**Background**

Agricultural colleges and field-robotics clubs test sensors, sprayers and carrying frames on rough ground. They need a ready-made outdoor carrier: an electric four-wheel chassis that steers by driving its two sides at different speeds. It has a flat deck for their own equipment. It is a middle-priced product, and 60 are to be built a year.

**Goals**

- Carry 300 kg, with the load's centre over the middle of the deck and up to 250 mm above it.
- Reach 7 km/h on level ground with full load.
- Climb and descend short 20° banks of firm soil with full load, and stand there with the power off.
- Turn on the spot with full load on dry concrete.
- Work for 1.5 hours at an average draw of 2.8 kW.
- Stop by a button on the machine. A dead machine must be freed for towing from outside, with its load on.

**Constraints**

- Chassis mass at most 350 kg, ready to run.
- At most 1700 mm long, 1550 mm wide and 900 mm high, to fit the users' trailers.
- Ground clearance at least 170 mm.
- 48 V supply, to suit the users' chargers.
- Protection to IP54; mud, rain and dust are normal.
- The users' sensor brackets have four M6 holes at 160 x 80 mm. One must fit upright at each end.
- The empty chassis is lifted by a four-leg sling, with legs up to 45° from vertical.
- The maker is a small steel fabricator. Sixty machines a year do not pay for press tools or dies.

**Design reasoning**

## Turning on the spot sets the torque

The chassis comes to an estimated 384 kg, above the limit, so I size everything for 384 + 300 = 684 kg, or 6710 N. I take soil resistance as 8% of the weight on the wheels and grip on concrete as 0.8. Tyre radius is 313 mm.

- Climbing 20°: 6710 × (sin 20° + 0.08 cos 20°) = 2800 N, or 438 N m a side.
- Standing on 20°: 6710 × sin 20° × 0.313 / 2 = 359 N m a side.
- Turning on the spot: 0.8 × 3355 × 0.450/0.728 × 0.313 = 519 N m a side. This governs.

## Stance, and how the wheels are driven

Wheelbase is 900 mm and track 1144 mm. With balloon tyres 254 mm wide, the machine is 1526 mm long and 1398 mm wide.

| Choice | Alternative | Why it loses |
|---|---|---|
| Wheelbase 900 mm | 1100 mm | 1726 mm long, over the limit; turning needs 582 N m |
| | 700 mm | In an emergency stop while backing down 20°, the uphill wheels lift unless the chassis's own centre is under 240 mm high, below its axles |
| One motor a side, chained to both wheels | Four wheel motors of half the size | With one wheel in the air, its neighbour has 299 N m for a bank that needs 438 |
| Rigid hubs | Sprung wheels | More mass on a machine already too heavy; at this speed the balloon tyres take the jolts, and the chains pass torque to whichever wheel grips |
| Closed welded hull | Open frame with sealed boxes | Chains lie in the mud, and every box needs its own seal; the hull's skin is frame and seal in one |

## Two drives that do not fit end to end

Reducer, motor, brake and encoder in line run from 290 mm left of the middle to 125 mm past it. Two such drives cannot face each other, so the left one lies 101 mm ahead of the middle and the right one 101 mm behind. Each side therefore has a short chain of 64 links and a long one of 84.

The ratio is 20 × 33/15 = 44:1.

| | Needed | Available |
|---|---|---|
| Peak a side | 519 N m | 15.9 × 44 × 0.9 × 0.95 = 598 N m |
| Holding a side | 359 N m | 10 × 44 = 440 N m at the brake's lowest setting |
| Speed | 7 km/h | 3000/44 = 68 rpm, or 8.0 km/h |
| Reducer in an emergency stop | 11 × 20/0.9 = 244 N m | 520 N m |
| One chain taking a side's full braking | 566 N m / 0.100 m = 5.7 kN | breaks at 48 kN |

Without the chain reduction the peak would be 272 N m, and the machine could not turn on the spot on concrete.

The rated torque is only 199 N m a side. That is 0.19 of the laden weight, enough for about 6° of soil for good. Anything steeper is a short overload.

A ball bearing beyond the drive sprocket, on a plate and three posts, takes much of the chains' pull off the reducer. A threaded rod lifts the whole drive to tighten both chains, and side screws share the slack between them.

## Hubs in a thin wall

Each axle runs in two opposed taper roller bearings in a flanged housing. A 3 mm wall cannot give that housing a true seat. A thicker plate is therefore let into the wall and welded with stock left on it. All four are faced to 9 mm, bored to 95 mm and tapped from one datum after welding, so weld distortion does not reach the chain line. Two upright tubes beside each hub spread its moment over the side wall and down into floor and cross member.

Wheel hub and sprocket are drawn onto 1:10 tapers, which leave no play when the drive reverses.

## A deck that opens

Two lids cover two hatches of 670 x 468 mm. Each lid has three aluminium box beams 40 mm deep, which hang into the hatch. If all 300 kg stands on one lid, doubled for jolts, each of its three beams takes 1960 N at mid-span, between spacers 694 mm apart: 1960 × 694/4 / 2946 mm³ = 115 MPa. Spacers through the lid's frame carry the screws' clamping force and leave the foam seal at 4 mm. One more on each side, without a screw, holds up the end of the middle beam over a rib under the deck.

## Pieces, materials and processes

| Pieces | Material | Process, and what it asks |
|---|---|---|
| Floor, end walls | S235, 3 mm | Laser, press brake, welding; straight bends only |
| Side walls, deck frame; fenders | S355, 3 mm; 2 mm | The same |
| Hub seats | S355 plate | Laser, then machined in the welded hull |
| Lids; their beams and rails | Aluminium 5052-H32; 6063-T6 | Laser and bend; sawn box section; welded |
| Bearing housings, wheel hubs | Ductile iron | Sand cast and turned; 240 of each a year suit a simple pattern |
| Axles, seal sleeves | 42CrMo4 | Turned, hardened, ground |
| Motor and bearing plates | Aluminium 5052-H32, 12 mm | Laser; seats bored on the mill |
| Bearing posts | Aluminium 6061-T6 | Turned |
| Gaskets; side covers | Foam; ABS | Laser; ABS lets the radio through |

Wheels, bearings, seals, chains, sprockets, motors, reducers, brakes and all electrical devices except the controller board are bought.

## Power, stopping and being towed

The 48 V, 100 Ah battery feeds both motor drives through a fuse, an isolator and a contactor. Two stop buttons in series, one on the rear slope and one on the front slope, act through a safety relay. It opens the contactor, disables the drives and lets the spring-applied brakes close.

A full battery refuses braking energy, so a chopper sends it to a resistor on the floor. At full speed down 20° the chains and gears return about (2295 − 504) N × 2.24 m/s × 0.855 = 3.4 kW, against the resistor's 3 kW for 20 s. The controller may have to slow such a descent.

For towing, 24 V from outside enters a socket behind the rear cover and opens both brakes: 2 × 30 W / 24 V = 2.5 A, on pins rated 4 A. The lids stay shut.

All cables run inside. The leads of the left drive and the battery pass through two lined clips under the deck, and the control panel's through a third. The front stop button's cable is tied to the ribs beside the front hatch and shares one of the first two. The right drive's leads run straight to the rear tray.

## Assembly and service

1. Weld the hull, machine the hub seats, coat it.
2. Build the hubs on the bench, fit them from outside and draw on the sprockets from inside.
3. Lower each complete drive through a hatch, then close the chains with their joining links.
4. Fit the electronics tray, then the battery, then wheels and lids.

Eight screws free a lid. With its straps and leads off, the battery then lifts straight out of the front hatch, and the chain guards are open above for oiling.

## Check against the brief

The controller board's circuit, which the model that follows doesn't have, a costing, and the buyer's answers on mass, chargers and battery life are needed before its release.

- **Payload 300 kg:** to be tested. The lid beams see 115 MPa if the load is spread over all three. With spacers at the screws alone, the rails at their ends would take all three beams between two spacers 300 mm apart: 980 × (300/4 + 24) / 740 mm³ = 131 MPa, in metal softened by welding, which yields at about 65 MPa. The spacer at each end of the middle beam leaves 980 × 24 × 126/150 / 740 mm³ = 27 MPa, and 11 460 N mm / 332 mm³ = 35 MPa where it pierces the rail. Load height is to be tested too: the deck's middle lies 38 mm behind the wheels' middle, so with the load's centre 250 mm up and the brakes at their full 12 N m, the uphill wheels would lift in a full stop while backing down 20° if the chassis's own centre lay above about 435 mm. From hull, lids, wheels with hubs, drives with chains, battery and the rest, it lies at (144 × 446 + 13 × 762 + 114 × 313 + 60 × 443 + 42 × 365 + 11 × 284) / 384 = 403 mm, which is too near. Both the brakes and the drives' braking current are therefore set to 11 N m at most. That raises the limit to about 550 mm, and costs holding torque.
- **7 km/h:** met, 8.0.
- **20° banks:** holding is met, 440 against 359 N m. Climbing torque is met, 598 against 438 N m; how long the motors and the 150 A main fuse bear it is to be tested, since at full speed it draws about 2 × 40 A × 438/199 = 176 A. The controller's speed limit on banks has to be set to what the fuse bears. It doesn't spare the motors, whose current follows the torque, so the trial must also show how long a bank they bear at that speed. The soil must also give a grip of 0.08 + tan 20° = 0.44, which only a trial on such a bank can show. A slowed descent with a full battery is to be tested too.
- **Turning on concrete:** torque met with 15% to spare; heating to be tested.
- **1.5 hours at 2.8 kW:** a new battery's rated capacity is enough, 4800/2800 = 1.7 hours, but one aged to 80% lasts only 1.4. The buyer has to say whether the 1.5 hours must hold for its whole life, which takes a larger battery. Whether the closed hull sheds the heat for that long is to be tested.
- **Stop and tow release:** missed as yet, since both also pass through the controller board, whose circuit, with the brakes' switches and the tow relays, is still to be designed; then to be tested. Someone in front cannot reach a button at the rear, so each end has its own, for one more cable through the hull. The release needs a 24 V source brought to the machine.
- **350 kg:** missed by about 34 kg. I keep the steel hull, because it is also frame and seal. The buyer has to be asked whether 384 kg will do; if not, the hull must be redesigned in aluminium, at a higher price.
- **Size:** met, 1526 x 1398 x 809 mm over tyres and lifting eyes.
- **Ground clearance:** to be tested; it is 192 mm under the drain plugs before the tyres squash. The tyres' squash under full load is to be measured, and their pressure set to keep it within 22 mm.
- **48 V:** met for the supply, by a 48 V battery. The buyer has to be asked whether the users' chargers suit lithium iron phosphate, and whether their plugs can be changed to bridge the socket's pilot contacts.
- **IP54:** to be tested. The closed hull has no cooling vents, so drives and battery cut the power back when hot.
- **Sensor brackets:** the holes are met, M6 closed nuts at 160 x 80 mm on both end faces. The cable port's plug has a rim 2.5 mm high. With the port 61 mm below the middle of the holes, the rim would end only 3.5 mm below the line of the lower nuts, and a flat bracket reaches lower than that. Both ports therefore lie 101 mm below it, which leaves 43.5 mm. Seating is to be tested.
- **Lifting:** two eyes carrying everything at 45° see about 93 MPa, which S355 bears easily; the 3 mm wall round their nuts is to be tested.
- **No press tools or dies:** met; the made pieces are cut, bent on a press brake, machined, welded or sand cast.
- **Middle price:** not costed; bought parts and working hours have to be priced for 60 a year before release.

design.py (build123d, millimetres) builds the pieces and their assembly, and ends with product, the parts list, where each made piece names the folder of its shop programs. Its other words: bodies: what moves as one, the first standing still; joins: how the copies of a body hold; joints: a tree, each at 0 in the pose drawn; couples: gears, screws, belts and cables; rolls: how it runs on the floor; cables: drawn only; order: each copy with the way it comes from, and how far; show: about six seconds of the product at work; along: threaded on before the wire is fixed; carries: the load of its use; yearly: how many are made in a year; spec: the ratings, loads, sizes and flows of such a product; drives: what moves each axis; tools: tool points with their payload. Part 1 of 4:

FILE: design.py
"""Four-wheel differential drive chassis: a welded steel hull on four rigid hubs, with one geared motor and two chains a side."""
import math

from build123d import *


# Hull. The nose points to -y; the robot's left side is +x.
HALF_WIDTH = 420
HALF_LENGTH = 710
FLOOR_Z = 195
KNUCKLE_Z = 335
DECK_Z = 748
CHAMFER_RUN = 100
FRONT_SLOPE, FRONT_RUN = 15, 170
REAR_SLOPE, REAR_RUN = 30, 100
SKIN_T, SKIN_R = 3, 3  # floor, end walls and deck frame, with their inner bend radius
SIDE_T = 3
FLOOR_HALF = 520  # the end walls wrap under the hull to this seam
DECK_Y = 38  # middle of the deck, where the lids meet
DECK_HALF = 551
HATCH_W, HATCH_L, HATCH_R = 670, 468, 15
GUSSET, GUSSET_TOE, GUSSET_NOTCH = 82, 14, 8  # ribs under the deck frame, at each pair of lid screws and each end of the lids' middle beams; they end at the hatch's edge
GUSSET_TIE = (65, 16, 5)  # place and size of their hole for a cable tie
TAB_Y, TAB_Z, TAB_L, TAB_RECESS, TAB_PLAY = (-26, 183), 653, 20, 1, 0.2  # the middle ribs are tabbed into slots on both sides of the side cover
TUBE, TUBE_WALL, TUBE_R = 40, 1.5, 4  # cross members
PILLAR_DEPTH, PILLAR_WALL, PILLAR_L = 30, 2, 450  # a tube on each side of each hub carries its moment into floor and fender
RIVET_HOLE, RIVET_HEAD_D, RIVET_HEAD_T, RIVET_NECK, RIVET_L, RIVET_THREAD_L = 9, 13, 1.5, 7.2, 11.2, 6.5  # blind rivet nuts M6, as set
VENT_THREAD, VENT_THREAD_L, VENT_D, VENT_H, VENT_X, VENT_Y = 12, 10, 17, 7, 385, 355  # breather, sheltered under the rear lid's rim, beside a rib
BAY_Y, BAY_SPAN, TRAY_SCREW_X = 325, 276, 180  # middle and pitch of the screws in the battery and electronics bays, all under the hatches
FLOOR_STUD_L, FLOOR_STUD_FLANGE, FLOOR_STUD_HOLE = 12, 6.5, 7  # ISO 13918 PT weld studs M5
# The cross members part the floor into five bays, and each has its drain; the two with axles have one under each chain. They are opened whenever the chains are oiled.
DRAIN_HOLE, DRAIN_D, DRAIN_DISH, CHAIN_DRAIN, END_DRAIN_Y = 16, 22, 11, (360, 250), 590
INNER_HALF = HALF_WIDTH - SIDE_T
FRONT_BROW_Z = DECK_Z - FRONT_RUN * math.tan(math.radians(FRONT_SLOPE))
REAR_BROW_Z = DECK_Z - REAR_RUN * math.tan(math.radians(REAR_SLOPE))
BILGE_Z = FLOOR_Z + SKIN_T
BAY_Z = BILGE_Z + TUBE + RIVET_HEAD_T

# Ports and mounting points for options. On a slope, the second size runs up from the brow.
CLEAR = {3: 3.4, 4: 4.5, 5: 5.5, 6: 6.6, 8: 9, 10: 11, 16: 17.5}  # ISO 273 clearance holes
PITCH = {3: 0.5, 4: 0.7, 5: 0.8, 6: 1, 8: 1.25, 10: 1.5, 16: 2}  # ISO 261 coarse threads
TAP_DRILL = {3: 2.5, 5: 4.2, 6: 5, 8: 6.8, 10: 8.5, 16: 14}
SUNK_HEAD, SINK_PLAY = {8: (17.9, 5), 16: (33.6, 10)}, 0.2  # ISO 10642 heads and their keys, and how much wider the countersink is
PLUG_D, PLUG_HOLE, PLUG_LIP, PLUG_DISH = 35, 28, 2.5, 22
FRONT_PLUG_Z, REAR_PLUG_Z = 530, 517
MOUNT_W, MOUNT_H, MOUNT_RISE = 160, 80, 101  # four-hole pattern, and its middle above the plug, whose rim a flat bracket must clear
FRONT_SLOPE_PLUGS = [(-368, 124), (-198, 88), (0, 88), (198, 88), (368, 124)]
FRONT_SLOPE_HOLES = [(x, s) for x in (-247, 0, 247) for s in (31, 145)] + [(x, s) for x in (-148, 148) for s in (60, 116)]
FRONT_STOP_AT = (-290, 88)  # second stop button, between the lamp's pad and the slope's nuts
REAR_SLOPE_PLUGS = [(-368, 54), (0, 58)]
REAR_SLOPE_HOLES = [(x, s) for x in (-99, 99) for s in (28, 88)]
SIDE_PLUGS = [(-680, 680), (680, 672)]
WELD_NUT = {4: (5.5, 10, 9), 5: (9, 15, 8), 6: (8.5, 13, 12), 8: (10.5, 16, 14)}  # closed weld nuts: hole for the pilot, body, height
PAD_W, PAD_H, PAD_T, PAD_Z = 100, 80, 4, 699
PAD_HOLE_PITCH, PAD_HOLE_RISE, PAD_HOLE_DROP = 70, 25, 39
PAD_X = HALF_WIDTH - PAD_W / 2
COVER, COVER_T, COVER_PITCH, COVER_Z = 72, 3, 53, 657
COVER_SLOT = (62, 32, 6)  # two crossed slots, half a radio wave long, behind the antenna
PORT_W, PORT_H, PORT_T, PORT_Z, PORT_PITCH = 155, 72, 2, 390, 98
PORT_LAND, PORT_SPACER_D, PORT_SPACER_WALL, THUMB_SCREW_L = 7, 10, 2, 40  # the opening is the cover less its sealing land
PANEL_W, PANEL_H, PANEL_T, PANEL_AT = 228, 66, 2, (266, 54)
PANEL_PITCH = (104, 52)
PANEL_HOLE_W, PANEL_HOLE_H = 198, 34
GAUGE_X, BUTTON_X, STOP_X = -61, (-4, 32), 78
GAUGE_W, GAUGE_H, GAUGE_LIP, GAUGE_DEPTH = 58, 34, 2, 22
BUTTON_THREAD, BUTTON_HEAD, BUTTON_CAP, BUTTON_DEPTH = 19, 22, 14.5, 30
STOP_THREAD, STOP_COLLAR, STOP_COLLAR_H, STOP_HEAD, STOP_HEAD_H, STOP_RISE, STOP_DEPTH = 22, 29, 9, 32, 15, 28, 47
STOP_BLOCK = 10  # pitch of its three contact blocks
GASKET_T, GASKET_GAP = 3, 2  # foam under the small covers, free and squeezed; the covers seat on their nuts' long pilots or on spacers
SOCKET_AT, SOCKET_THREAD, SOCKET_FLANGE, SOCKET_BARREL, SOCKET_DEPTH, SOCKET_PINS = (22, 12), 22, 27, 26, 28, 10  # charging socket
TOW_SOCKET_AT, TOW_THREAD, TOW_TAIL, TOW_FLANGE, TOW_FACE = (22, -17), 16, 15, 20, 4  # socket for the lead that frees the brakes
TOW_MATE, TOW_INSERT, TOW_DEEP, TOW_PIN, TOW_PIN_PCD = 12, 8.4, 9, 1, 5.5  # M12 A-coded plug face
ISOLATOR_AT, ISOLATOR_THREAD, ISOLATOR_NECK, ISOLATOR_D, ISOLATOR_DEPTH, ISOLATOR_STUDS = (-18, 0), 22, 14, 46, 40, 26
ISOLATOR_KEY, ISOLATOR_STEM, ISOLATOR_CAM = (21, 7, 16), 12, (18, 4)
BOX_W, BOX_H, BOX_DEPTH, BOX_T = 150, 72, 30, 2  # keeps the hull tight while the port is open
ANTENNA = (50, 14, 1)  # lies on the back of the side cover, outside the steel

# Tow points and lifting eyes
LUG_T, LUG_BASE_T = 10, 6
TOW_W, TOW_L, TOW_X, TOW_HOLE_PITCH = 118, 160, 371, 118
EAR_PITCH, EAR_BASE, EAR_APEX, EAR_R, EAR_HOLE, EAR_SHIFT = 58, 112, 86, 27, 14, 3
HITCH_W, HITCH_H, HITCH_X, HITCH_Z, HITCH_HOLE, HITCH_HOLE_X = 137, 96, 344, 387, 40, 26
HITCH_EYE_X, HITCH_EYE_DROP = 315, 8
HITCH_EYE_BASE, HITCH_EYE_SHOULDER, HITCH_EYE_APEX, HITCH_EYE_R, HITCH_EYE_HOLE = 80, 10, 54, 20, 15
EYE_T, EYE_Y, EYE_Z, EYE_HOLE, EYE_RISE = 8, 540, 749, 26, 35
EYE_OUTLINE = [(0, 92, 25), (-58, -27, 11), (8, -27, 45), (46, -77, 11), (46, -2, 20)]  # corners and their radii
EYE_SCREWS, EYE_SCREW_L = [(-40, -16), (35, -16), (35, -45)], 20

# Fenders: y, z and width at each fold from tail to nose, and where a panel reaches its full width. Front and rear meet between the wheels.
FENDER_T, FENDER_R, FENDER_W = 2, 4, 220
FENDER_SEAM = (0, 330, 183)  # welded and ground flush
REAR_FENDER = [(678, 636, 146), (575, 697, 180), (300, 697, 220), (74, 471, 183), (47, 330, 183), FENDER_SEAM], {1: 98, 2: 181}
FRONT_FENDER = [FENDER_SEAM, (-47, 330, 183), (-74, 471, 183), (-276, 673, 220), (-533, 673, 188), (-659, 643, 167)], {2: 141, 3: 54}
FENDER_LAND, FENDER_TIP_R = 6, (22, 10)

# Lids
LID_W, LID_L, LID_H, LID_T, LID_GAP = 818, 552, 21, 3, 2
LID_SCREW_X, LID_SCREW_Y = 347, (-200, -150, 150, 200)
LID_SPACER_Y = (*LID_SCREW_Y[:2], 0, *LID_SCREW_Y[2:])  # the middle spacer has no screw; it holds up the end of the middle beam
RAIL_W, RAIL_H, RAIL_WALL, RAIL_L = 30, 15, 2, 534
LID_GASKET_T, LID_GASKET_GAP, LID_GASKET_END, LID_GASKET_INSIDE = 6, 4, 10, 668  # free and squeezed; narrow along the ends, which have no screws
LID_BEAMS, BEAM_H = 3, 40  # between the two end ribs, deep beams reach down into the hatch and carry the payload
SPACER_D, SPACER_WALL = 18, 4  # the screws, tightened to 12 N m, clamp each lid to the deck through spacers
SEAL_BORE, SEAL_WEB, SEAL_OD, SEAL_T, SEAL_LIP = 8.7, 10.6, 14, 1, 0.15  # bonded seal M8
LID_Y = [DECK_Y + way * (LID_L + LID_GAP) / 2 for way in (-1, 1)]
LID_Z = DECK_Z + LID_GASKET_GAP + RAIL_H + LID_T
RIB_L, RIB_PITCH = 2 * LID_SCREW_X - RAIL_W, (RAIL_L - RAIL_W) / (LID_BEAMS + 1)
SPACER_L = RAIL_H + LID_GASKET_GAP

# Wheels: 25 x 10-12 tyres on 12 inch rims with the 4/110 bolt pattern
WHEELBASE, TRACK, TYRE_R = 900, 1144, 313
TYRE_ARCS = [(160, 20), (95, 66), (215, 86)]  # crown, shoulder and sidewall: radius, and the slope at which each ends
TYRE_WALL = 16
TREAD_PITCHES, TREAD_DEPTH, TREAD_FROM, TREAD_TO = 9, 6, 2, 83
TREAD_GROOVES = [(0, 5), (15, 2.5), (28, 1.2)]  # start and width within a pitch, in degrees
SIPE_FROM, SIPE_TO, SIPE_START, SIPE_ARC, SIPE_SLANT = 32, 40, 16.5, 24, 12
WALL_RING = (82.4, 83.4, 1.5)  # the groove where the tread ends on the sidewall: slopes and depth
BEAD_R, BEAD_HALF, BEAD_W = 152.4, 92, 16  # 12 inch bead seat
RIM_R, RIM_HALF, RIM_WELL_R, RIM_WALL = 164, 118, 138, 5
RIM_OFFSET, RIM_PAD_R, RIM_PAD_T, RIM_BOSS_D, RIM_BOSS_H = 12, 72, 15, 68, 5
SPOKES, SPOKE_W, SPOKE_SLOT, SPOKE_SLOT_FROM, SPOKE_T = 6, 46, 7, 80, 14
SPOKE_CURVE = [(64, 3), (114, 38), (148, 92)]  # the dished face: radius, and height over the wheel's middle
STUD_PCD, STUD_KNURL, STUD_L, PILOT_D = 110, 11, 37, 60
STUD_PITCH, STUD_TIGHT, NUT_SEAT_D, NUT_SEAT_ANGLE = 1.25, 0.08, 16, 60  # the nuts lock in taper seats
VALVE_HOLE, VALVE_L, VALVE_ANGLE = 11.3, 26, 210  # TR412 snap-in valve, between two spokes
CAP_D, CAP_CROWN_D, CAP_CROWN_H = 62, 38, 6
DIMPLE_D, DIMPLE_DEPTH, DIMPLE_PCD = 8, 3, 130  # in the rim's pad, between the spokes' roots

# Hub units. Sizes named _X run outward from the hull's middle plane.
BEARING_BORE, BEARING_OD, BEARING_T, CONE_W, CUP_W = 40, 80, 19.75, 18, 16  # ISO 355 taper roller bearing 30208
ROLLERS, ROLLER_LEAN, CUP_ANGLE, CONE_APEX, ROLLER_AT = 17, 11.99, 13.86, -131, 144.4
INNER_CUP_X, OUTER_CUP_X = 424, 482  # the housing's two shoulders
HOUSING_FROM_X, HOUSING_TO_X, HOUSING_D, HOUSING_BORE = 394, 512, 100, 70
HOUSING_FLANGE_D, HOUSING_FLANGE_T, HOUSING_PCD, HOUSING_SCREWS = 152, 12, 128, 6
SPIGOT_D, SPIGOT_PLAY = 95, 0.06
ORING_X, ORING_BORE, ORING_CORD, ORING_GROOVE_W, ORING_GROOVE_D = 416, 90, 3, 4, 90.2  # ISO 3601 O-ring 90 x 3
DOUBLER_W, DOUBLER_H, DOUBLER_R, DOUBLER_T, DOUBLER_PROUD, DOUBLER_GAP = 170, 150, 22, 9, 1, 0.2  # a plate that is let through the side wall, and machined in the welded hull
SEAL_D, SEAL_SEAT_D, SEAL_W, SEAL_RECESS = 50, 85, 8, 0.3  # DIN 3760 AS 50 x 85 x 8, on a shoulder in an H8 bore
SEAL_NOSE_D, SEAL_LEAD_L, SEAL_ENTRY = 46.4, 5, (0.4, 1.1)  # DIN 3760 lead-ins of 20 degrees on the shaft and in the bore
SLEEVE_L, NUT_D, NUT_H, NUT_PITCH = 17, 58, 11, 1.5  # KMK 8 lock nut, M40 x 1.5
AXLE_WAIST_D, AXLE_RELIEF_D, AXLE_RELIEF_W, AXLE_SEAT_L, AXLE_ROOT_R = 39, 37.5, 3, 22, 1
# Sprocket and wheel hub are drawn onto tapers by M16 screws at 200 N m. Each taper holds 850 N m or more by friction; the keys only clock them.
TAPER, SPROCKET_TAPER_D, HUB_TAPER_D, TAPER_KEY_AT = 1 / 10, 37, 40, 23  # diameters at the hubs' wide ends, and the keys' middles
SPROCKET_SPARE, HUB_SPARE = 1, 2  # free taper beyond the wide ends, into which the screws draw them; the hub's includes the collar's root
HUB_FROM_X, HUB_BOSS_D, HUB_FLANGE_D, HUB_FLANGE_T, PILOT_L = 520, 70, 140, 12, 7
DISC_D, DISC_T, DISC_SCREW_L, CLAMP_GAP = 48, 12, 40, 1.5  # retaining discs stand clear of the shaft's end, so that they clamp the hub
END_THREAD, END_TAP_L, END_DRILL_L, CENTRE_D = 16, 32, 40, 18  # tapped centre holes in the shafts' ends
JOURNAL_D, CUP_SEAT_D, SLEEVE_BORE = 40.015, 79.98, 40.06  # 40 m5 and 80 N7 for the bearings
FIT_PLAY, LEAD_IN = 0.03, 1
AXLE_KEY, DRIVE_KEY, MOTOR_KEY, BRAKE_KEY = (10, 8, 40), (10, 8, 56), (6, 6, 32), (6, 6, 18)  # DIN 6885 A
KEYWAY_R = 0.5
KEY_DEPTH = {10: (5, 3.3), 6: (3.5, 2.8)}  # DIN 6885 keyways in shaft and hub
HUB_SEAT_X = HALF_WIDTH + DOUBLER_PROUD
FRAME_Y = (WHEELBASE + DOUBLER_W + TUBE) / 2
BEARER_L = FRAME_Y - BAY_Y - BAY_SPAN / 2
RIM_FACE_X = TRACK / 2 - RIM_OFFSET
HUB_TO_X = RIM_FACE_X + PILOT_L
COLLAR_X = OUTER_CUP_X + BEARING_T
SLEEVE_X = INNER_CUP_X - BEARING_T - SLEEVE_L

# Chain drives: ISO 606 60H. It breaks at 48 kN; one chain that takes the whole brake torque of its side pulls 5.7 kN.
CHAIN_PITCH, CHAIN_ROLLER, CHAIN_INSIDE, CHAIN_LINK_W, CHAIN_OUTSIDE = 19.05, 11.91, 12.7, 19.1, 25.9
CHAIN_PLATE_H, CHAIN_OUTER_H = 18.1, 15.6
DRIVE_TEETH, AXLE_TEETH, TOOTH_W, TOOTH_RISE = 15, 33, 11.7, 4.5
SHORT_LINKS, LONG_LINKS = 64, 84
SPROCKET_X, SPROCKET_L, DRIVE_HUB_D, AXLE_HUB_D = 325, 48, 64, 70
SPROCKET_HOLES, SPROCKET_HOLE_D, SPROCKET_HOLE_PCD = 6, 42, 128
DRIVE_PHASE = 7  # the drive sprocket's angle as drawn
STAND_X, STAND_W, STAND_TOP, STAND_T, STAND_R, STAND_NOTCH_GAP = 302, 224, 155, 5, 6, 0.5
STAND_RIB_W, STAND_RIB_SPAN = 32, (-200, 140)  # ribs along the stand's edges, which also take the side screws
# The drive is jacked up to tighten both chains, and sideways to share the slack between them. That takes up a whole pitch in either, or 2.3% of wear in both.
DRIVE_DROP, DRIVE_RISE, DRIVE_SWAY = 6, 45, 6
PLATE_W, PLATE_TOP, PLATE_BOTTOM, PLATE_T, PLATE_R = 206, 106, -112, 12, 8
PLATE_STUDS, PLATE_STUD_L, PLATE_STUD_HEAD = [(x, y) for x in (-80, 80) for y in (-38, 80)], 35, (20, 4)  # M10 weld screws
PLATE_WASHER = (10.5, 42, 5)
JACK_W, JACK_L, JACK_T, JACK_REACH, JACK_ROD_L, JACK_TAP_L, JACK_DRILL_L = 44, 60, 8, 20, 90, 14, 18
SIDE_SCREW_L, SIDE_TAP_L, SIDE_DRILL_L, JACK_WASHER = 35, 28, 32, (6.4, 12, 1.6)  # M6, with ISO 7089 washers
# A ball bearing beyond the sprocket takes the chains' pull off the reducer's bearings.
OUTBOARD_X, OUTBOARD_BORE, OUTBOARD_OD, OUTBOARD_W, OUTBOARD_BALLS, OUTBOARD_BALL_D = 386, 35, 62, 14, 11, 7.94  # ISO 15 ball bearing 6007
SUPPORT_WASHER = (OUTBOARD_BORE + FIT_PLAY, 45, 2.5)  # DIN 988
BRIDGE_POSTS, BRIDGE_POST_D, BRIDGE_WAIST, BRIDGE_SCREW_L = [(42, 68), (-42, 68), (0, -92)], 25, (34, -10), 130  # the bearing's plate stands on three posts
STAND_WINDOW, STAND_WINDOW_RISE = (126, 238), 7.5  # passes the bearing's plate, over the drive's whole travel
GUARD_T, GUARD_R, GUARD_FOOT, GUARD_H = 2, 2, 30, 305
GUARD_FOOT_Y, GUARD_STUDS, LONG_GUARD_Y = (222, 530), (-16, 170), 66  # ends of the foot, its studs' place and pitch, and where the long guard's wall begins
PLATE_SLOT_W = 10 + 2 * DRIVE_SWAY
DRIVE_SHIFT = (DRIVE_RISE - DRIVE_DROP) / 2
BRIDGE_X = OUTBOARD_X + (OUTBOARD_W - PLATE_T) / 2
BRIDGE_POST_L = BRIDGE_X - STAND_X
DRIVE_SPROCKET_L = OUTBOARD_X - SUPPORT_WASHER[2] - SPROCKET_X

# Drive units: planetary reducer, motor, brake and encoder in line
REDUCER_RATIO, REDUCER_D, REDUCER_L, REDUCER_PILOT, REDUCER_PCD = 20, 115, 145, 80, 100
REDUCER_SHAFT, REDUCER_JOURNAL, ADAPTER_L, GEAR_ROOM = OUTBOARD_BORE, 45, 45, (98, 40, 88)
MOTOR_FRAME, MOTOR_L, MOTOR_D, MOTOR_PILOT, MOTOR_PCD, MOTOR_FLANGE_T = 130, 170, 128, 110, 145, 14
MOTOR_SHAFT, MOTOR_SHAFT_L, MOTOR_JOURNAL, ROTOR_D, ROTOR_L, MOTOR_FINS = 22, 50, 25, 71, 110, 24
MOTOR_BOX = (56, 26, 70)  # terminal box
BRAKE_D, BRAKE_L, BRAKE_PCD, BRAKE_BORE, BRAKE_HUB, BRAKE_HUB_L = 128, 57.4, 112, 20, 34, 20
BRAKE_FLANGE_T, BRAKE_DISC_D, BRAKE_DISC_T, BRAKE_ARMATURE_T, BRAKE_GAP, BRAKE_SLEEVE = 9, 95, 9, 7, 0.2, 10
LEVER_PIN, LEVER_STRAP, LEVER_GAP, LEVER_ROD, LEVER_REACH, LEVER_KNOB, LEVER_THROW = 8, (14, 4), 2, 10, 165, 25, 10  # the brake's hand release
BRAKE_SWITCH, BRAKE_SWITCH_ANGLE = (10, 20, 16), 45  # microswitch, closed only while the armature presses the disc
ENCODER_D, ENCODER_L, ENCODER_BORE, ENCODER_HUB, ENCODER_PITCH, ENCODER_PLATE_T, ENCODER_EAR_T, ENCODER_COLLAR = 50, 30, 12, 20, 64, 3, 3, 10
MOTOR_TORQUE, MOTOR_PEAK, MOTOR_RPM, BRAKE_TORQUE, REDUCER_YIELD, CHAIN_YIELD = 5.3, 15.9, 3000, 12, 0.9, 0.95  # the motor takes 40 A rated and 120 A at its peak

# Battery and electrics
BATTERY = (520, 240, 245)
BATTERY_POST_X, BATTERY_POST_Y, BATTERY_POST_H = 60, 80, 16
BATTERY_HANDLE_X, BATTERY_HANDLE = 230, (14, 130, 45)
BATTERY_TRAY_H, BATTERY_TRAY_L, STRAP_W, STRAP_T, STRAP_R = 40, 294, 25, 3, 5
BATTERY_PAD_W, BATTERY_PAD_T, BATTERY_SEAT = 40, 6, 4  # foam strips, free and as the straps squeeze them
TRAY_W, TRAY_L, TRAY_T, TRAY_H, TRAY_Y = 530, 366, 3, 24, 358
CLINCH_HOLE, STANDOFF_HOLE = 5.4, 4.2  # self-clinching M4 nuts and M3 standoffs
FOOT_T = 4  # mounting feet of the bought devices
DEVICES = {  # size, pitch of the screws, and places on the tray
    "drive": ((120, 190, 55), (100, 176), [(196, -55), (-196, -55)]),
    "converter": ((124, 62, 35), (110, 44), [(194, 150), (-194, 150)]),
    "fuse": ((36, 120, 30), (0, 104), [(105, -95)]),
    "contactor": ((80, 50, 60), (66, 0), [(20, -80)]),
    "busbar": ((130, 28, 18), (116, 0), [(-55, -20)]),
    "fusebox": ((84, 40, 30), (70, 0), [(-80, -80)]),
    "receiver": ((74, 40, 20), (60, 0), [(-205, 68)]),
    "relay": ((46, 110, 75), (0, 96), [(95, 122)]),
    "chopper": ((100, 60, 40), (86, 0), [(75, 15)]),
    "chopper fuse": ((68, 28, 22), (56, 0), [(48, -35)]),
    "diode": ((70, 34, 25), (56, 0), [(-85, 26)]),
}
RESISTOR, RESISTOR_PITCH, RESISTOR_Y = (335, 60, 30), 316, 112  # the braking resistor lies on the floor, which cools it
RESISTOR_SOCKETS = {"power": (75, 0), "heat": (100, 0)}
POST_D, POST_H, SOCKET_D, SOCKET_H = 12, 10, 14, 8  # stud terminals and round keyed sockets
FAN_SIZE, FAN_T, FAN_PITCH, FAN_BORE, FAN_HUB, FAN_STRUT, FAN_BLADES = 120, 25, 105, 115, 42, 3.5, 7
FAN_Y, FAN_Z, FAN_STAND_W, FAN_STAND_H, FAN_FOOT, FAN_FOOT_SCREWS = -176, 155, 136, 223, 55, (90, 0, (0, 42))  # on the tray's front edge
PLUG_PITCH = {"PH": 2, "XH": 2.5, "VH": 3.96}  # JST plugs for 2 A, 3 A and 10 A
POWER_CLIP, SIGNAL_CLIP, CLIP_W, CLIP_T, CLIP_REACH, CLIP_RUN = 25, 18, 15, 1, 11, 55  # DIN 3016 cable clips
BRACKET_W, BRACKET_H, BRACKET_REACH, BRACKET_TIP, CLIP_Z, PANEL_CLIP_X = 18, 70, 35, 12, 668, -300  # their brackets reach from the deck members into the rear hatch
BOARD_W, BOARD_L, BOARD_T, BOARD_AT, BOARD_PITCH, STANDOFF_L = 140, 100, 1.6, (-35, 125), (130, 90), 12


def pitch_radius(teeth):
    return CHAIN_PITCH / 2 / math.sin(math.pi / teeth)


def chain_layout(links):
    """Distance between the sprockets, and the slant of the runs in radians, for a chain of that length."""
    centres = links * CHAIN_PITCH / 2
    for _ in range(20):
        slant = math.asin((pitch_radius(DRIVE_TEETH) - pitch_radius(AXLE_TEETH)) / centres)
        wrapped = DRIVE_TEETH * (0.5 + slant / math.pi) + AXLE_TEETH * (0.5 - slant / math.pi)
        centres = (links - wrapped) * CHAIN_PITCH / 2 / math.cos(slant)
    return centres, slant


# Both chains are taut where the drive stands. The left drive lies ahead of the middle and the right one behind it.
SHORT_CENTRES, LONG_CENTRES = chain_layout(SHORT_LINKS)[0], chain_layout(LONG_LINKS)[0]
DRIVE_Y = (SHORT_CENTRES ** 2 - LONG_CENTRES ** 2) / (2 * WHEELBASE)
DRIVE_Z = TYRE_R + math.sqrt(SHORT_CENTRES ** 2 - (WHEELBASE / 2 + DRIVE_Y) ** 2)
AXLE_Y = {SHORT_LINKS: -WHEELBASE / 2, LONG_LINKS: WHEELBASE / 2}
REDUCER_X = STAND_X - PLATE_T
MOTOR_X = REDUCER_X - REDUCER_L
BRAKE_X = MOTOR_X - MOTOR_L
STAND_TOP_Z = DRIVE_Z + STAND_TOP


def chain_phases(links):
    """A chain's heading from the drive, its first pin's place in pitches, and the angle at which the axle sprocket meets it."""
    centres, slant = chain_layout(links)
    heading = math.degrees(math.atan2(TYRE_R - DRIVE_Z, AXLE_Y[links] - DRIVE_Y))
    top = heading + 90 - math.degrees(slant)
    first = (top - DRIVE_PHASE) * DRIVE_TEETH / 360 % 1
    tooth = 360 / AXLE_TEETH
    angle = top - (first - centres * math.cos(slant) / CHAIN_PITCH) * tooth
    return heading, first, (angle + tooth / 2) % tooth - tooth / 2


# Faces of the hull, each with z pointing out of it
FRONT_FACE = Plane((0, -HALF_LENGTH, 0), (1, 0, 0), (0, -1, 0))
REAR_FACE = Plane((0, HALF_LENGTH, 0), (-1, 0, 0), (0, 1, 0))
FRONT_TOP = Plane(Pos(0, -HALF_LENGTH, FRONT_BROW_Z) * Rot(FRONT_SLOPE, 0, 0))
REAR_TOP = Plane(Pos(0, HALF_LENGTH, REAR_BROW_Z) * Rot(0, 0, 180) * Rot(REAR_SLOPE, 0, 0))
FRONT_CHAMFER = Plane((0, CHAMFER_RUN / 2 - HALF_LENGTH, (FLOOR_Z + KNUCKLE_Z) / 2), (1, 0, 0), (0, FLOOR_Z - KNUCKLE_Z, -CHAMFER_RUN))
UNDERSIDE = Plane.XY.offset(FLOOR_Z)  # its z points into the hull
BASE = (Align.CENTER, Align.CENTER, Align.MIN)
HANG = (Align.CENTER, Align.CENTER, Align.MAX)


def grid(dx, dy, at=(0, 0)):
    """Corners of a rectangle of holes, or the two ends of a row."""
    return [(at[0] + x, at[1] + y) for x in sorted({-dx / 2, dx / 2}) for y in sorted({-dy / 2, dy / 2})]


def ring(diameter, count, start=0, at=(0, 0)):
    angles = [math.radians(start + 360 * k / count) for k in range(count)]
    return [(at[0] + diameter / 2 * math.cos(a), at[1] + diameter / 2 * math.sin(a)) for a in angles]


FRONT_FACE_HOLES = grid(MOUNT_W, MOUNT_H, (0, FRONT_PLUG_Z + MOUNT_RISE)) + [
    p for way in (-1, 1) for p in grid(PAD_HOLE_PITCH, 0, (way * PAD_X, PAD_Z - PAD_HOLE_DROP))]
REAR_FACE_HOLES = grid(MOUNT_W, MOUNT_H, (0, REAR_PLUG_Z + MOUNT_RISE))
FLOOR_DRAINS = [(0, 0)] + grid(2 * CHAIN_DRAIN[0], 2 * CHAIN_DRAIN[1])
END_DRAINS = grid(0, 2 * END_DRAIN_Y)
PANEL_SCREWS = [(k * PANEL_PITCH[0], way * PANEL_PITCH[1] / 2) for k in (-1, 0, 1) for way in (-1, 1)]
LID_SCREWS = [(way * LID_SCREW_X, y) for way in (-1, 1) for y in LID_SCREW_Y]
LID_SPACERS = [(way * LID_SCREW_X, y) for way in (-1, 1) for y in LID_SPACER_Y]
EYE_HOLES = [(DECK_Y + way * (EYE_Y + u), EYE_Z + v) for way in (-1, 1) for u, v in EYE_SCREWS]
COVER_SCREWS = grid(COVER_PITCH, COVER_PITCH)
PORT_SCREWS = grid(PORT_PITCH, 0)
HUB_SCREWS = ring(HOUSING_PCD, HOUSING_SCREWS)
BAY_SCREWS = grid(2 * TRAY_SCREW_X, BAY_SPAN)
TRAY_SCREWS = grid(2 * TRAY_SCREW_X, BAY_SPAN, (0, BAY_Y - TRAY_Y))
MEMBER_HOLES = grid(2 * TRAY_SCREW_X, 0)
DEVICE_SCREWS = [p for _, pitch, places in DEVICES.values() for at in places for p in grid(*pitch, at)]
FAN_STAND_SCREWS = [(x, FAN_Y + y) for x, y in grid(*FAN_FOOT_SCREWS)]
BRAKE_SCREWS = ring(BRAKE_PCD, 3, 90)
GUARD_SCREWS = grid(0, GUARD_STUDS[1], (GUARD_STUDS[0], 0))


def folded(path, thickness, radius, plane):
    """Section of a sheet folded along path, with the metal to the left of it and that inner radius at each fold."""
    points = [Vector(*p) for p in path]
    ways = [(b - a).normalized() for a, b in zip(points, points[1:])]
    lefts = [Vector(-way.Y, way.X) for way in ways]
    mitres = [lefts[0], *((a + b) / (1 + a.dot(b)) for a, b in zip(lefts, lefts[1:])), lefts[-1]]
    backs = [p + mitre * thickness for p, mitre in zip(points, mitres)]
    with BuildSketch(plane) as section:
        Polygon(*points, *backs[::-1], align=None)
        for k in range(1, len(points) - 1):
            outer, inner = (points[k], backs[k]) if ways[k - 1].cross(ways[k]).Z > 0 else (backs[k], points[k])
            fillet(section.vertices().sort_by_distance(outer)[0], radius + thickness)
            fillet(section.vertices().sort_by_distance(inner)[0], radius)
    return section.sketch


def rounded(corners, plane=Plane.XY):
    """An outline through corners (x, y) or (x, y, radius)."""
    with BuildSketch(plane) as outline:
        Polygon(*[c[:2] for c in corners], align=None)
        for x, y, radius in (c for c in corners if len(c) == 3):
            fillet(outline.vertices().sort_by_distance((x, y, 0))[0], radius)
    return outline.sketch


def circles(points, diameter, plane=Plane.XY):
    with BuildSketch(plane) as holes:
        with Locations(*points):
            Circle(diameter / 2)
    return holes.sketch


def drill_point(diameter, angle):
    return diameter / 2 / math.tan(math.radians(angle / 2))


def keyway_in_shaft(key, shaft_d, z):
    """Floor of a closed keyway on the +x side of a shaft along z."""
    with BuildSketch(Plane.YZ.offset(shaft_d / 2 - KEY_DEPTH[key[0]][0])) as floor:
        with Locations((0, z)):
            SlotOverall(key[2], key[0], rotation=90)
    return floor.sketch


def hub_keyway(key, shaft_d, plane=Plane.XY):
    """On the +x side."""
    with BuildSketch(plane) as keyway:
        Rectangle(shaft_d / 2 + KEY_DEPTH[key[0]][1], key[0], align=(Align.MIN, Align.CENTER))
    return keyway.sketch


def keyed_bore(key, shaft_d, plane=Plane.XY):
    with BuildSketch(plane) as bore:
        Circle(shaft_d / 2)
        add(hub_keyway(key, shaft_d))
    return bore.sketch


def tapped_hole(d, tap_l, drill_l, plane):
    """Half section of a blind hole that runs along the plane's y."""
    core = TAP_DRILL[d] / 2
    return rounded([(0, 0), (d / 2, 0), (d / 2, tap_l), (core, tap_l), (core, drill_l), (0, drill_l + drill_point(2 * core, 118))], plane)


# ---------------------------------------------------------------- hull

def end_wall_path(way, brow_z, run):
    """From the floor's seam round one end of the hull to the deck frame's seam."""
    return [(way * FLOOR_HALF, FLOOR_Z), (way * (HALF_LENGTH - CHAMFER_RUN), FLOOR_Z), (way * HALF_LENGTH, KNUCKLE_Z),
            (way * HALF_LENGTH, brow_z), (way * (HALF_LENGTH - run), DECK_Z), (DECK_Y + way * DECK_HALF, DECK_Z)]


def make_floor():
    with BuildPart() as floor:
        with BuildSketch():
            Rectangle(2 * INNER_HALF, 2 * FLOOR_HALF)
            add(circles(FLOOR_DRAINS, DRAIN_HOLE), mode=Mode.SUBTRACT)
        extrude(amount=SKIN_T)
    return floor.part


def antenna_opening():
    with BuildSketch() as opening:
        for turn in (0, 90):
            RectangleRounded(*COVER_SLOT, rotation=turn)
    return opening.sketch


def make_side_wall():
    corners = end_wall_path(1, REAR_BROW_Z, REAR_RUN)[1:-1] + end_wall_path(-1, FRONT_BROW_Z, FRONT_RUN)[-2:0:-1]
    with BuildPart() as wall:
        with BuildSketch():
            add(rounded([(*c, SKIN_R + SKIN_T) for c in corners]))
            with Locations(*grid(WHEELBASE, 0, (0, TYRE_R))):
                RectangleRounded(DOUBLER_W + 2 * DOUBLER_GAP, DOUBLER_H + 2 * DOUBLER_GAP, DOUBLER_R + DOUBLER_GAP, mode=Mode.SUBTRACT)
            add(circles(SIDE_PLUGS, PLUG_HOLE), mode=Mode.SUBTRACT)
            add(circles(EYE_HOLES, WELD_NUT[8][0]), mode=Mode.SUBTRACT)
            with Locations(*[(y, TAB_Z) for y in TAB_Y]):
                Rectangle(SKIN_T + TAB_PLAY, TAB_L + TAB_PLAY, mode=Mode.SUBTRACT)
            with Locations((DECK_Y, COVER_Z)):
                add(antenna_opening(), mode=Mode.SUBTRACT)
                add(circles(COVER_SCREWS, WELD_NUT[5][0]), mode=Mode.SUBTRACT)
        extrude(amount=SIDE_T)
    return wall.part


def make_front_wall():
    with BuildPart() as wall:
        extrude(folded(end_wall_path(-1, FRONT_BROW_Z, FRONT_RUN)[::-1], SKIN_T, SKIN_R, Plane.YZ), amount=INNER_HALF, both=True)
        extrude(circles([(0, FRONT_PLUG_Z)], PLUG_HOLE, FRONT_FACE), amount=-SKIN_T, mode=Mode.SUBTRACT)
        extrude(circles(FRONT_FACE_HOLES, WELD_NUT[6][0], FRONT_FACE), amount=-SKIN_T, mode=Mode.SUBTRACT)
        extrude(circles(FRONT_SLOPE_PLUGS, PLUG_HOLE, FRONT_TOP), amount=-SKIN_T, mode=Mode.SUBTRACT)
        extrude(circles(FRONT_SLOPE_HOLES, WELD_NUT[4][0], FRONT_TOP), amount=-SKIN_T, mode=Mode.SUBTRACT)
        extrude(circles([FRONT_STOP_AT], STOP_THREAD + 0.3, FRONT_TOP), amount=-SKIN_T, mode=Mode.SUBTRACT)
        extrude(circles(END_DRAINS[:1], DRAIN_HOLE, UNDERSIDE), amount=SKIN_T, mode=Mode.SUBTRACT)
    return wall.part


def make_rear_wall():
    with BuildPart() as wall:
        extrude(folded(end_wall_path(1, REAR_BROW_Z, REAR_RUN), SKIN_T, SKIN_R, Plane.YZ), amount=INNER_HALF, both=True)
        with BuildSketch(REAR_FACE):
            add(circles([(0, REAR_PLUG_Z)], PLUG_HOLE))
            add(circles(REAR_FACE_HOLES, WELD_NUT[6][0]))
            with Locations((0, PORT_Z)):
                SlotOverall(PORT_W - 2 * PORT_LAND, PORT_H - 2 * PORT_LAND)
        extrude(amount=-SKIN_T, mode=Mode.SUBTRACT)
        with BuildSketch(REAR_TOP):
            add(circles(REAR_SLOPE_PLUGS, PLUG_HOLE))
            add(circles(REAR_SLOPE_HOLES, WELD_NUT[4][0]))
            with Locations(PANEL_AT):
                RectangleRounded(PANEL_HOLE_W, PANEL_HOLE_H, SKIN_T)
                add(circles(PANEL_SCREWS, WELD_NUT[5][0]))
        extrude(amount=-SKIN_T, mode=Mode.SUBTRACT)
        extrude(circles(END_DRAINS[1:], DRAIN_HOLE, UNDERSIDE), amount=SKIN_T, mode=Mode.SUBTRACT)
    return wall.part


def make_deck_frame():
    with BuildPart() as frame:
        with BuildSketch():
            Rectangle(2 * INNER_HALF, 2 * DECK_HALF)
            with Locations(*grid(0, LID_L + LID_GAP)):
                RectangleRounded(HATCH_W, HATCH_L, HATCH_R, mode=Mode.SUBTRACT)
                add(circles(LID_SCREWS, WELD_NUT[8][0]), mode=Mode.SUBTRACT)
            add(circles([(VENT_X, VENT_Y - DECK_Y)], VENT_THREAD + 0.2), mode=Mode.SUBTRACT)
        extrude(amount=SKIN_T)
    return frame.part


def gusset_outline(reach, drop):
    """x runs inward from the side wall, and y down from the deck frame."""
    return rounded([(GUSSET_NOTCH, 0), (reach, 0), (reach, GUSSET_TOE), (GUSSET_TOE, drop), (0, drop), (0, GUSSET_NOTCH)])


def make_deck_gusset():
    with BuildPart() as gusset:
        extrude(gusset_outline(GUSSET, GUSSET), amount=SKIN_T / 2, both=True)
        extrude(circles([GUSSET_TIE[:2]], GUSSET_TIE[2]), amount=SKIN_T, both=True, mode=Mode.SUBTRACT)
    return gusset.part


def make_tabbed_gusset():
    """It ends at the hatch's edge, which the lids' beams pass. Its seam on the side wall runs all round, and closes the slot from inside."""
    tab = DECK_Z - SKIN_T - TAB_Z
    with BuildPart() as gusset:
        with BuildSketch():
            add(gusset_outline(INNER_HALF - HATCH_W / 2, tab + TAB_L))
            with Locations((0, tab)):
                Rectangle(SIDE_T - TAB_RECESS, TAB_L, align=(Align.MAX, Align.CENTER))
        extrude(amount=SKIN_T / 2, both=True)
    return gusset.part


def tube_section(width, height, wall):
    with BuildSketch(Plane.YZ) as section:
        RectangleRounded(width, height, TUBE_R)
        RectangleRounded(width - 2 * wall, height - 2 * wall, TUBE_R - wall, mode=Mode.SUBTRACT)
    return section.sketch


def make_cross_member():
    """Its holes take the trays' rivet nuts, or vent it for welding."""
    with BuildPart() as member:
        extrude(tube_section(TUBE, TUBE, TUBE_WALL), amount=INNER_HALF, both=True)
        extrude(circles(MEMBER_HOLES, RIVET_HOLE), amount=TUBE, mode=Mode.SUBTRACT)
    return member.part


BEARER_HOLE = ((TUBE - BEARER_L) / 2, 0)


def make_tray_bearer():
    """Reaches from an outer cross member to under the hatch."""
    with BuildPart() as bearer:
        extrude(tube_section(TUBE, TUBE, TUBE_WALL), amount=BEARER_L / 2, both=True)
        extrude(circles([BEARER_HOLE], RIVET_HOLE), amount=TUBE, mode=Mode.SUBTRACT)
    return bearer.part


def make_clip_bracket():
    """The clip's screw stands at the origin; the leg lies on a deck member at -y."""
    path = [(-BRACKET_REACH, BRACKET_H), (-BRACKET_REACH, -SKIN_T), (BRACKET_TIP, -SKIN_T)]
    with BuildPart() as bracket:
        extrude(folded(path, SKIN_T, SKIN_R, Plane.YZ), amount=BRACKET_W / 2, both=True)
        extrude(circles([(0, 0)], RIVET_HOLE), amount=-SKIN_T, mode=Mode.SUBTRACT)
    return bracket.part


def make_hub_pillar():
    with BuildPart() as pillar:
        extrude(tube_section(TUBE, PILLAR_DEPTH, PILLAR_WALL), amount=PILLAR_L / 2, both=True)
    return pillar.part


def make_axle_doubler():
    """The housing's flange and spigot seat on this piece alone. It is welded in with stock on face and bore; all four are then faced, bored and tapped from the hull's datum."""
    with BuildPart() as doubler:
        with BuildSketch():
            RectangleRounded(DOUBLER_W, DOUBLER_H, DOUBLER_R)
            Circle(SPIGOT_D / 2, mode=Mode.SUBTRACT)
            add(circles(HUB_SCREWS, 10), mode=Mode.SUBTRACT)  # tapped M10
        extrude(amount=DOUBLER_T)
        chamfer(doubler.faces().sort_by(Axis.Z)[-1].edges().filter_by(GeomType.CIRCLE).sort_by(SortBy.RADIUS)[-1], LEAD_IN)
    return doubler.part


def make_drive_stand():
    """An angle that is welded to floor, cross member and side wall; the chains run behind it."""
    foot = BILGE_Z - DRIVE_Z
    path = [(foot, 0), (STAND_TOP, 0), (STAND_TOP, INNER_HALF - STAND_X)]
    with BuildPart() as stand:
        extrude(folded(path, STAND_T, STAND_R, Plane.YZ), amount=STAND_W / 2, both=True)
        with BuildSketch():
            with Locations((0, STAND_WINDOW_RISE)):
                RectangleRounded(*STAND_WINDOW, STAND_R)
            add(circles(PLATE_STUDS, PLATE_WASHER[0]))
            with Locations(((BAY_SPAN + TUBE) / 2 - BAY_Y - DRIVE_Y + STAND_NOTCH_GAP, foot + TUBE)):  # over the cross member
                Rectangle(STAND_W, 2 * TUBE, align=Align.MAX)
        extrude(amount=STAND_T, mode=Mode.SUBTRACT)
    return stand.part


def make_stand_rib():
    """x = 0 is the stand's face, and y = 0 the height of the drive."""
    low, high = STAND_RIB_SPAN
    with BuildPart() as rib:
        with BuildSketch():
            with Locations((STAND_T - STAND_RIB_W / 2, (low + high) / 2)):
                RectangleRounded(STAND_RIB_W, high - low, STAND_T / 2)
            with Locations((-PLATE_T / 2, DRIVE_SHIFT)):
                SlotCenterToCenter(DRIVE_DROP + DRIVE_RISE, CLEAR[6], rotation=90, mode=Mode.SUBTRACT)
        extrude(amount=STAND_T / 2, both=True)
    return rib.part


def make_tension_lug():
    with BuildPart() as lug:
        with BuildSketch():
            with Locations((JACK_L / 2 - JACK_REACH, 0)):
                RectangleRounded(JACK_L, JACK_W, JACK_T / 2)
            with Locations((-PLATE_T / 2, 0)):
                SlotCenterToCenter(2 * DRIVE_SWAY, JACK_T, rotation=90, mode=Mode.SUBTRACT)
        extrude(amount=JACK_T)
    return lug.part


def left_fender(corners, full_at):
    folds = [Vector(0, y, z) for y, z, _ in corners]
    widths = [width for _, _, width in corners]
    with BuildPart() as fender:
        extrude(folded([c[:2] for c in corners], FENDER_T, FENDER_R, Plane.YZ), amount=FENDER_W)
        for k, (a, b) in enumerate(zip(folds, folds[1:])):  # each panel's outer edge is trimmed square to the sheet
            length = (b - a).length
            edge = [(widths[k], -FENDER_T), (widths[k], FENDER_LAND), *([(FENDER_W, full_at[k])] if k in full_at else []),
                    (widths[k + 1], length - FENDER_LAND), (widths[k + 1], length + FENDER_T)]
            if corners[k] == REAR_FENDER[0][0]:
                edge[:2] = [(0, -FENDER_T), (0, 0), (widths[k], 0, FENDER_TIP_R[0])]
            if corners[k + 1] == FRONT_FENDER[0][-1]:
                edge[-2:] = [(widths[k + 1], length, FENDER_TIP_R[1]), (0, length), (0, length + FENDER_T)]
            panel = Plane(a, (1, 0, 0), Vector(1, 0, 0).cross(b - a))
            scrap = rounded([*edge, (2 * FENDER_W, length + FENDER_T), (2 * FENDER_W, -FENDER_T)], panel)
            extrude(scrap, amount=2 * FENDER_T, both=True, mode=Mode.SUBTRACT)
    return fender.part


def right_fender(corners, full_at):
    with BuildPart() as fender:
        add(left_fender(corners, full_at))
        mirror(about=Plane.YZ, mode=Mode.REPLACE)
    return fender.part


def make_front_left_fender():
    return left_fender(*FRONT_FENDER)


def make_rear_left_fender():
    return left_fender(*REAR_FENDER)


def make_front_right_fender():
    return right_fender(*FRONT_FENDER)


def make_rear_right_fender():
    return right_fender(*REAR_FENDER)


def make_lamp_pad():
    with BuildPart() as pad:
        with BuildSketch():
            RectangleRounded(PAD_W, PAD_H, PAD_T)
            add(circles(grid(PAD_HOLE_PITCH, 0, (0, PAD_HOLE_RISE)), CLEAR[8]), mode=Mode.SUBTRACT)
            add(circles(grid(PAD_HOLE_PITCH, 0, (0, -PAD_HOLE_DROP)), CLEAR[8]), mode=Mode.SUBTRACT)
        extrude(amount=PAD_T)
    return pad.part


def make_tow_base():
    with BuildPart() as base:
        with BuildSketch():
            RectangleRounded(TOW_W, TOW_L, LUG_BASE_T)
            add(circles(grid(0, TOW_HOLE_PITCH, (TOW_X - HALF_WIDTH + TOW_W / 2, 0)), 10), mode=Mode.SUBTRACT)
        extrude(amount=LUG_BASE_T)
    return base.part


def nose_centre(half_base, rise, apex, radius):
    """Height of the middle of a lug's rounded nose."""
    return apex - radius * math.hypot(half_base, rise) / half_base


def make_tow_ear():
    with BuildPart() as ear:
        with BuildSketch():
            add(rounded([(-EAR_BASE / 2, 0), (EAR_BASE / 2, 0), (0, EAR_APEX, EAR_R)]))
            with Locations((0, nose_centre(EAR_BASE / 2, EAR_APEX, EAR_APEX, EAR_R))):
                Circle(EAR_HOLE / 2, mode=Mode.SUBTRACT)
        extrude(amount=LUG_T / 2, both=True)
    return ear.part


def make_hitch_pad():
    with BuildPart() as pad:
        with BuildSketch():
            RectangleRounded(HITCH_W, HITCH_H, LUG_BASE_T / 2)
            with Locations((HITCH_HOLE_X, 0)):
                Circle(HITCH_HOLE / 2, mode=Mode.SUBTRACT)
        extrude(amount=LUG_BASE_T)
    return pad.part


def make_hitch_eye():
    half = HITCH_EYE_BASE / 2
    with BuildPart() as eye:
        with BuildSketch():
            add(rounded([(-half, 0), (half, 0), (half, HITCH_EYE_SHOULDER), (0, HITCH_EYE_APEX, HITCH_EYE_R), (-half, HITCH_EYE_SHOULDER)]))
            with Locations((0, nose_centre(half, HITCH_EYE_APEX - HITCH_EYE_SHOULDER, HITCH_EYE_APEX, HITCH_EYE_R))):
                Circle(HITCH_EYE_HOLE / 2, mode=Mode.SUBTRACT)
        extrude(amount=LUG_T / 2, both=True)
    return eye.part


EYE_SINK = SUNK_HEAD[8][0] + SINK_PLAY


def make_lifting_eye():
    """Rear left and front right."""
    with BuildPart() as eye:
        with BuildSketch():
            add(rounded(EYE_OUTLINE))
            add(circles([(0, 0), (0, EYE_RISE)], EYE_HOLE), mode=Mode.SUBTRACT)
        extrude(amount=EYE_T / 2, both=True)
        with Locations(*[(*p, EYE_T / 2) for p in EYE_SCREWS]):
            CounterSinkHole(CLEAR[8] / 2, EYE_SINK / 2, counter_sink_angle=90)
    return eye.part


def make_mirrored_lifting_eye():
    """Front left and rear right: the same blank, countersunk from its other face."""
    with BuildPart() as eye:
        add(make_lifting_eye())
        mirror(about=Plane.XY, mode=Mode.REPLACE)
    return eye.part

def folded_box(width, length, height, thickness):
    """An inverted tray with welded corners; its top face is z = 0."""
    bend = 2 * thickness
    with BuildPart() as box:
        for plane, across, along in ((Plane.XZ, width, length), (Plane.YZ, length, width)):
            path = [(across / 2, -height), (across / 2, 0), (-across / 2, 0), (-across / 2, -height)]
            extrude(folded(path, thickness, thickness, plane), amount=along / 2 - bend, both=True)
        with BuildSketch(Plane.XY.offset(-height)):  # the skirts run on to close the corners
            with Locations(*grid(width - thickness, 0)):
                Rectangle(thickness, length)
            with Locations(*grid(0, length - thickness)):
                Rectangle(width - bend - 1, thickness)
        extrude(amount=height - bend)
    return box.part


def make_socket_box():
    with BuildPart() as box:
        add(folded_box(BOX_W, BOX_H, BOX_DEPTH, BOX_T))
        for (x, y), diameter in ((SOCKET_AT, SOCKET_THREAD + 0.4), (ISOLATOR_AT, ISOLATOR_THREAD + 0.4), (TOW_SOCKET_AT, TOW_THREAD + 0.2)):
            extrude(circles([(x, -y)], diameter), amount=-BOX_T, mode=Mode.SUBTRACT)
        extrude(circles(PORT_SCREWS, WELD_NUT[5][0]), amount=-BOX_T, mode=Mode.SUBTRACT)
    return box.part


# ---------------------------------------------------------------- lids and covers

def make_lid():
    with BuildPart() as lid:
        add(folded_box(LID_W, LID_L, LID_H, LID_T))
        extrude(circles(LID_SCREWS, CLEAR[8]), amount=-LID_T, mode=Mode.SUBTRACT)
    return lid.part


def rail_section(height):
    with BuildSketch(Plane.YZ) as section:
        Rectangle(RAIL_W, height)
        Rectangle(RAIL_W - 2 * RAIL_WALL, height - 2 * RAIL_WALL, mode=Mode.SUBTRACT)
    return section.sketch


def make_lid_rail():
    with BuildPart() as rail:
        extrude(rail_section(RAIL_H), amount=RAIL_L / 2, both=True)
        extrude(circles([(y, 0) for y in LID_SPACER_Y], SPACER_D), amount=RAIL_H, both=True, mode=Mode.SUBTRACT)
    return rail.part


def spacer(diameter, wall, length):
    with BuildPart() as tube:
        with BuildSketch(Plane.YZ):
            Circle(diameter / 2)
            Circle(diameter / 2 - wall, mode=Mode.SUBTRACT)
        extrude(amount=length / 2, both=True)
    return tube.part


def make_lid_spacer():
    return spacer(SPACER_D, SPACER_WALL, SPACER_L)


RIB_VENT = (RIB_L / 2 - RAIL_W, 0)


def make_lid_rib():
    with BuildPart() as rib:
        extrude(rail_section(RAIL_H), amount=RIB_L / 2, both=True)
        extrude(circles([RIB_VENT], 2 * RAIL_WALL), amount=-RAIL_H, mode=Mode.SUBTRACT)  # vent for welding
    return rib.part


def make_lid_beam():
    """Its ends stay open below the rails, and no weld or hole weakens its lower face."""
    with BuildPart() as beam:
        extrude(rail_section(BEAM_H), amount=RIB_L / 2, both=True)
    return beam.part


def make_lid_gasket():
    with BuildPart() as gasket:
        with BuildSketch():
            RectangleRounded(RIB_L + 2 * RAIL_W, RAIL_L, LID_GASKET_T)
            RectangleRounded(LID_GASKET_INSIDE, RAIL_L - 2 * LID_GASKET_END, HATCH_R, mode=Mode.SUBTRACT)
            add(circles(LID_SPACERS, SPACER_D + 1), mode=Mode.SUBTRACT)
        extrude(amount=LID_GASKET_T)
    return gasket.part


GASKET_HOLE = WELD_NUT[5][0] + 0.5
NUT_PILOT = {d: SKIN_T + GASKET_GAP if d == 5 else SKIN_T - 0.2 for d in WELD_NUT}


def side_cover_outline(hole):
    with BuildSketch() as outline:
        RectangleRounded(COVER, COVER, 5)
        add(circles(COVER_SCREWS, hole), mode=Mode.SUBTRACT)
    return outline.sketch


def make_side_cover():
    """Plastic: the radome of the antenna on its back."""
    with BuildPart() as cover:
        extrude(side_cover_outline(CLEAR[5]), amount=COVER_T)
    return cover.part


def make_side_gasket():
    with BuildPart() as gasket:
        extrude(side_cover_outline(GASKET_HOLE), amount=GASKET_T)
        extrude(antenna_opening(), amount=GASKET_T, mode=Mode.SUBTRACT)
    return gasket.part


def make_port_cover():
    with BuildPart() as cover:
        with BuildSketch():
            SlotOverall(PORT_W, PORT_H)
            add(circles(PORT_SCREWS, CLEAR[5]), mode=Mode.SUBTRACT)
        extrude(amount=PORT_T)
    return cover.part


PORT_SPACER_L = GASKET_GAP + SKIN_T + BOX_DEPTH - NUT_PILOT[5]


def make_port_spacer():
    """Welded to the cover, so that it leaves the port with it; it seats on a nut in the box's floor."""
    return spacer(PORT_SPACER_D, PORT_SPACER_WALL, PORT_SPACER_L)


def make_port_gasket():
    with BuildPart() as gasket:
        with BuildSketch():
            SlotOverall(PORT_W, PORT_H)
            SlotOverall(PORT_W - 2 * PORT_LAND, PORT_H - 2 * PORT_LAND, mode=Mode.SUBTRACT)
        extrude(amount=GASKET_T)
    return gasket.part


def panel_outline(hole):
    with BuildSketch() as outline:
        RectangleRounded(PANEL_W, PANEL_H, 4)
        add(circles(PANEL_SCREWS, hole), mode=Mode.SUBTRACT)
    return outline.sketch


def make_control_panel():
    with BuildPart() as panel:
        with BuildSketch():
            add(panel_outline(CLEAR[5]))
            with Locations((GAUGE_X, 0)):
                Rectangle(GAUGE_W - 2 * GAUGE_LIP + 0.4, GAUGE_H - 2 * GAUGE_LIP + 0.4, mode=Mode.SUBTRACT)
            add(circles([(x, 0) for x in BUTTON_X], BUTTON_THREAD + 0.2), mode=Mode.SUBTRACT)
            add(circles([(STOP_X, 0)], STOP_THREAD + 0.3), mode=Mode.SUBTRACT)  # IEC 60947-5-1 cut-out
        extrude(amount=PANEL_T)
    return panel.part


def make_panel_gasket():
    with BuildPart() as gasket:
        with BuildSketch():
            add(panel_outline(GASKET_HOLE))
            RectangleRounded(PANEL_HOLE_W, PANEL_HOLE_H, SKIN_T, mode=Mode.SUBTRACT)
        extrude(amount=GASKET_T)
    return gasket.part


# ---------------------------------------------------------------- hub units

def housing_outside():
    """Radius and height from the inner end to the outer; the flange bears on the doubler at z = 0."""
    spigot, flange, body = (SPIGOT_D - SPIGOT_PLAY) / 2, HOUSING_FLANGE_D / 2, HOUSING_D / 2
    low, high, c = HOUSING_FROM_X - HUB_SEAT_X, HOUSING_TO_X - HUB_SEAT_X, LEAD_IN
    return [(spigot - c, low), (spigot, low + c), (spigot, 0), (flange - c, 0), (flange, c), (flange, HOUSING_FLANGE_T - c), (flange - c, HOUSING_FLANGE_T),
            (body + 3 * c, HOUSING_FLANGE_T), (body, HOUSING_FLANGE_T + 3 * c), (body, high - c), (body - c, high)]


def housing_seats(mouth_x, shoulder_x):
    """From one mouth inward: the seal's seat and shoulder, then the cup's."""
    seal, seat, c, way = SEAL_SEAT_D / 2, CUP_SEAT_D / 2, LEAD_IN / 2, math.copysign(1, shoulder_x - mouth_x)
    mouth, shoulder = mouth_x - HUB_SEAT_X, shoulder_x - HUB_SEAT_X
    step = mouth + way * (SEAL_W + SEAL_RECESS)
    return [(seal + SEAL_ENTRY[0], mouth), (seal, mouth + way * SEAL_ENTRY[1]), (seal, step), (seat + c, step), (seat, step + way * c), (seat, shoulder), (HOUSING_BORE / 2, shoulder)]


def housing_inside():
    return housing_seats(HOUSING_FROM_X, INNER_CUP_X) + housing_seats(HOUSING_TO_X, OUTER_CUP_X)[::-1]


def make_bearing_housing():
    with BuildPart() as housing:
        with BuildSketch(Plane.XZ):
            Polygon(*housing_outside(), *housing_inside()[::-1], align=None)
            with Locations((ORING_GROOVE_D / 2, ORING_X - HUB_SEAT_X)):
                Rectangle(ORING_CORD, ORING_GROOVE_W, align=(Align.MIN, Align.CENTER), mode=Mode.SUBTRACT)
        revolve(axis=Axis.Z)
        extrude(circles(HUB_SCREWS, CLEAR[10]), amount=HOUSING_FLANGE_T, mode=Mode.SUBTRACT)
    return housing.part


AXLE_FROM, AXLE_TO = SPROCKET_X + CLAMP_GAP - COLLAR_X, HUB_TO_X - CLAMP_GAP - COLLAR_X
SPROCKET_SEAT, HUB_SEAT = SPROCKET_X + SPROCKET_L - COLLAR_X, HUB_FROM_X - COLLAR_X  # where the hubs' wide ends lie on the axle
AXLE_NECK, AXLE_COLLAR_L = SPROCKET_SEAT + SPROCKET_SPARE, HUB_SEAT - HUB_SPARE
AXLE_THREAD = (AXLE_NECK + (BEARING_BORE - SPROCKET_TAPER_D) / 2, SLEEVE_X + 2 - COLLAR_X)
AXLE_KEYS = [(AXLE_KEY, SPROCKET_TAPER_D - TAPER * TAPER_KEY_AT, SPROCKET_SEAT - TAPER_KEY_AT), (AXLE_KEY, HUB_TAPER_D - TAPER * TAPER_KEY_AT, HUB_SEAT + TAPER_KEY_AT)]
AXLE_INNER_SEAT = (AXLE_THREAD[1] + AXLE_RELIEF_W, INNER_CUP_X + 2 - COLLAR_X)
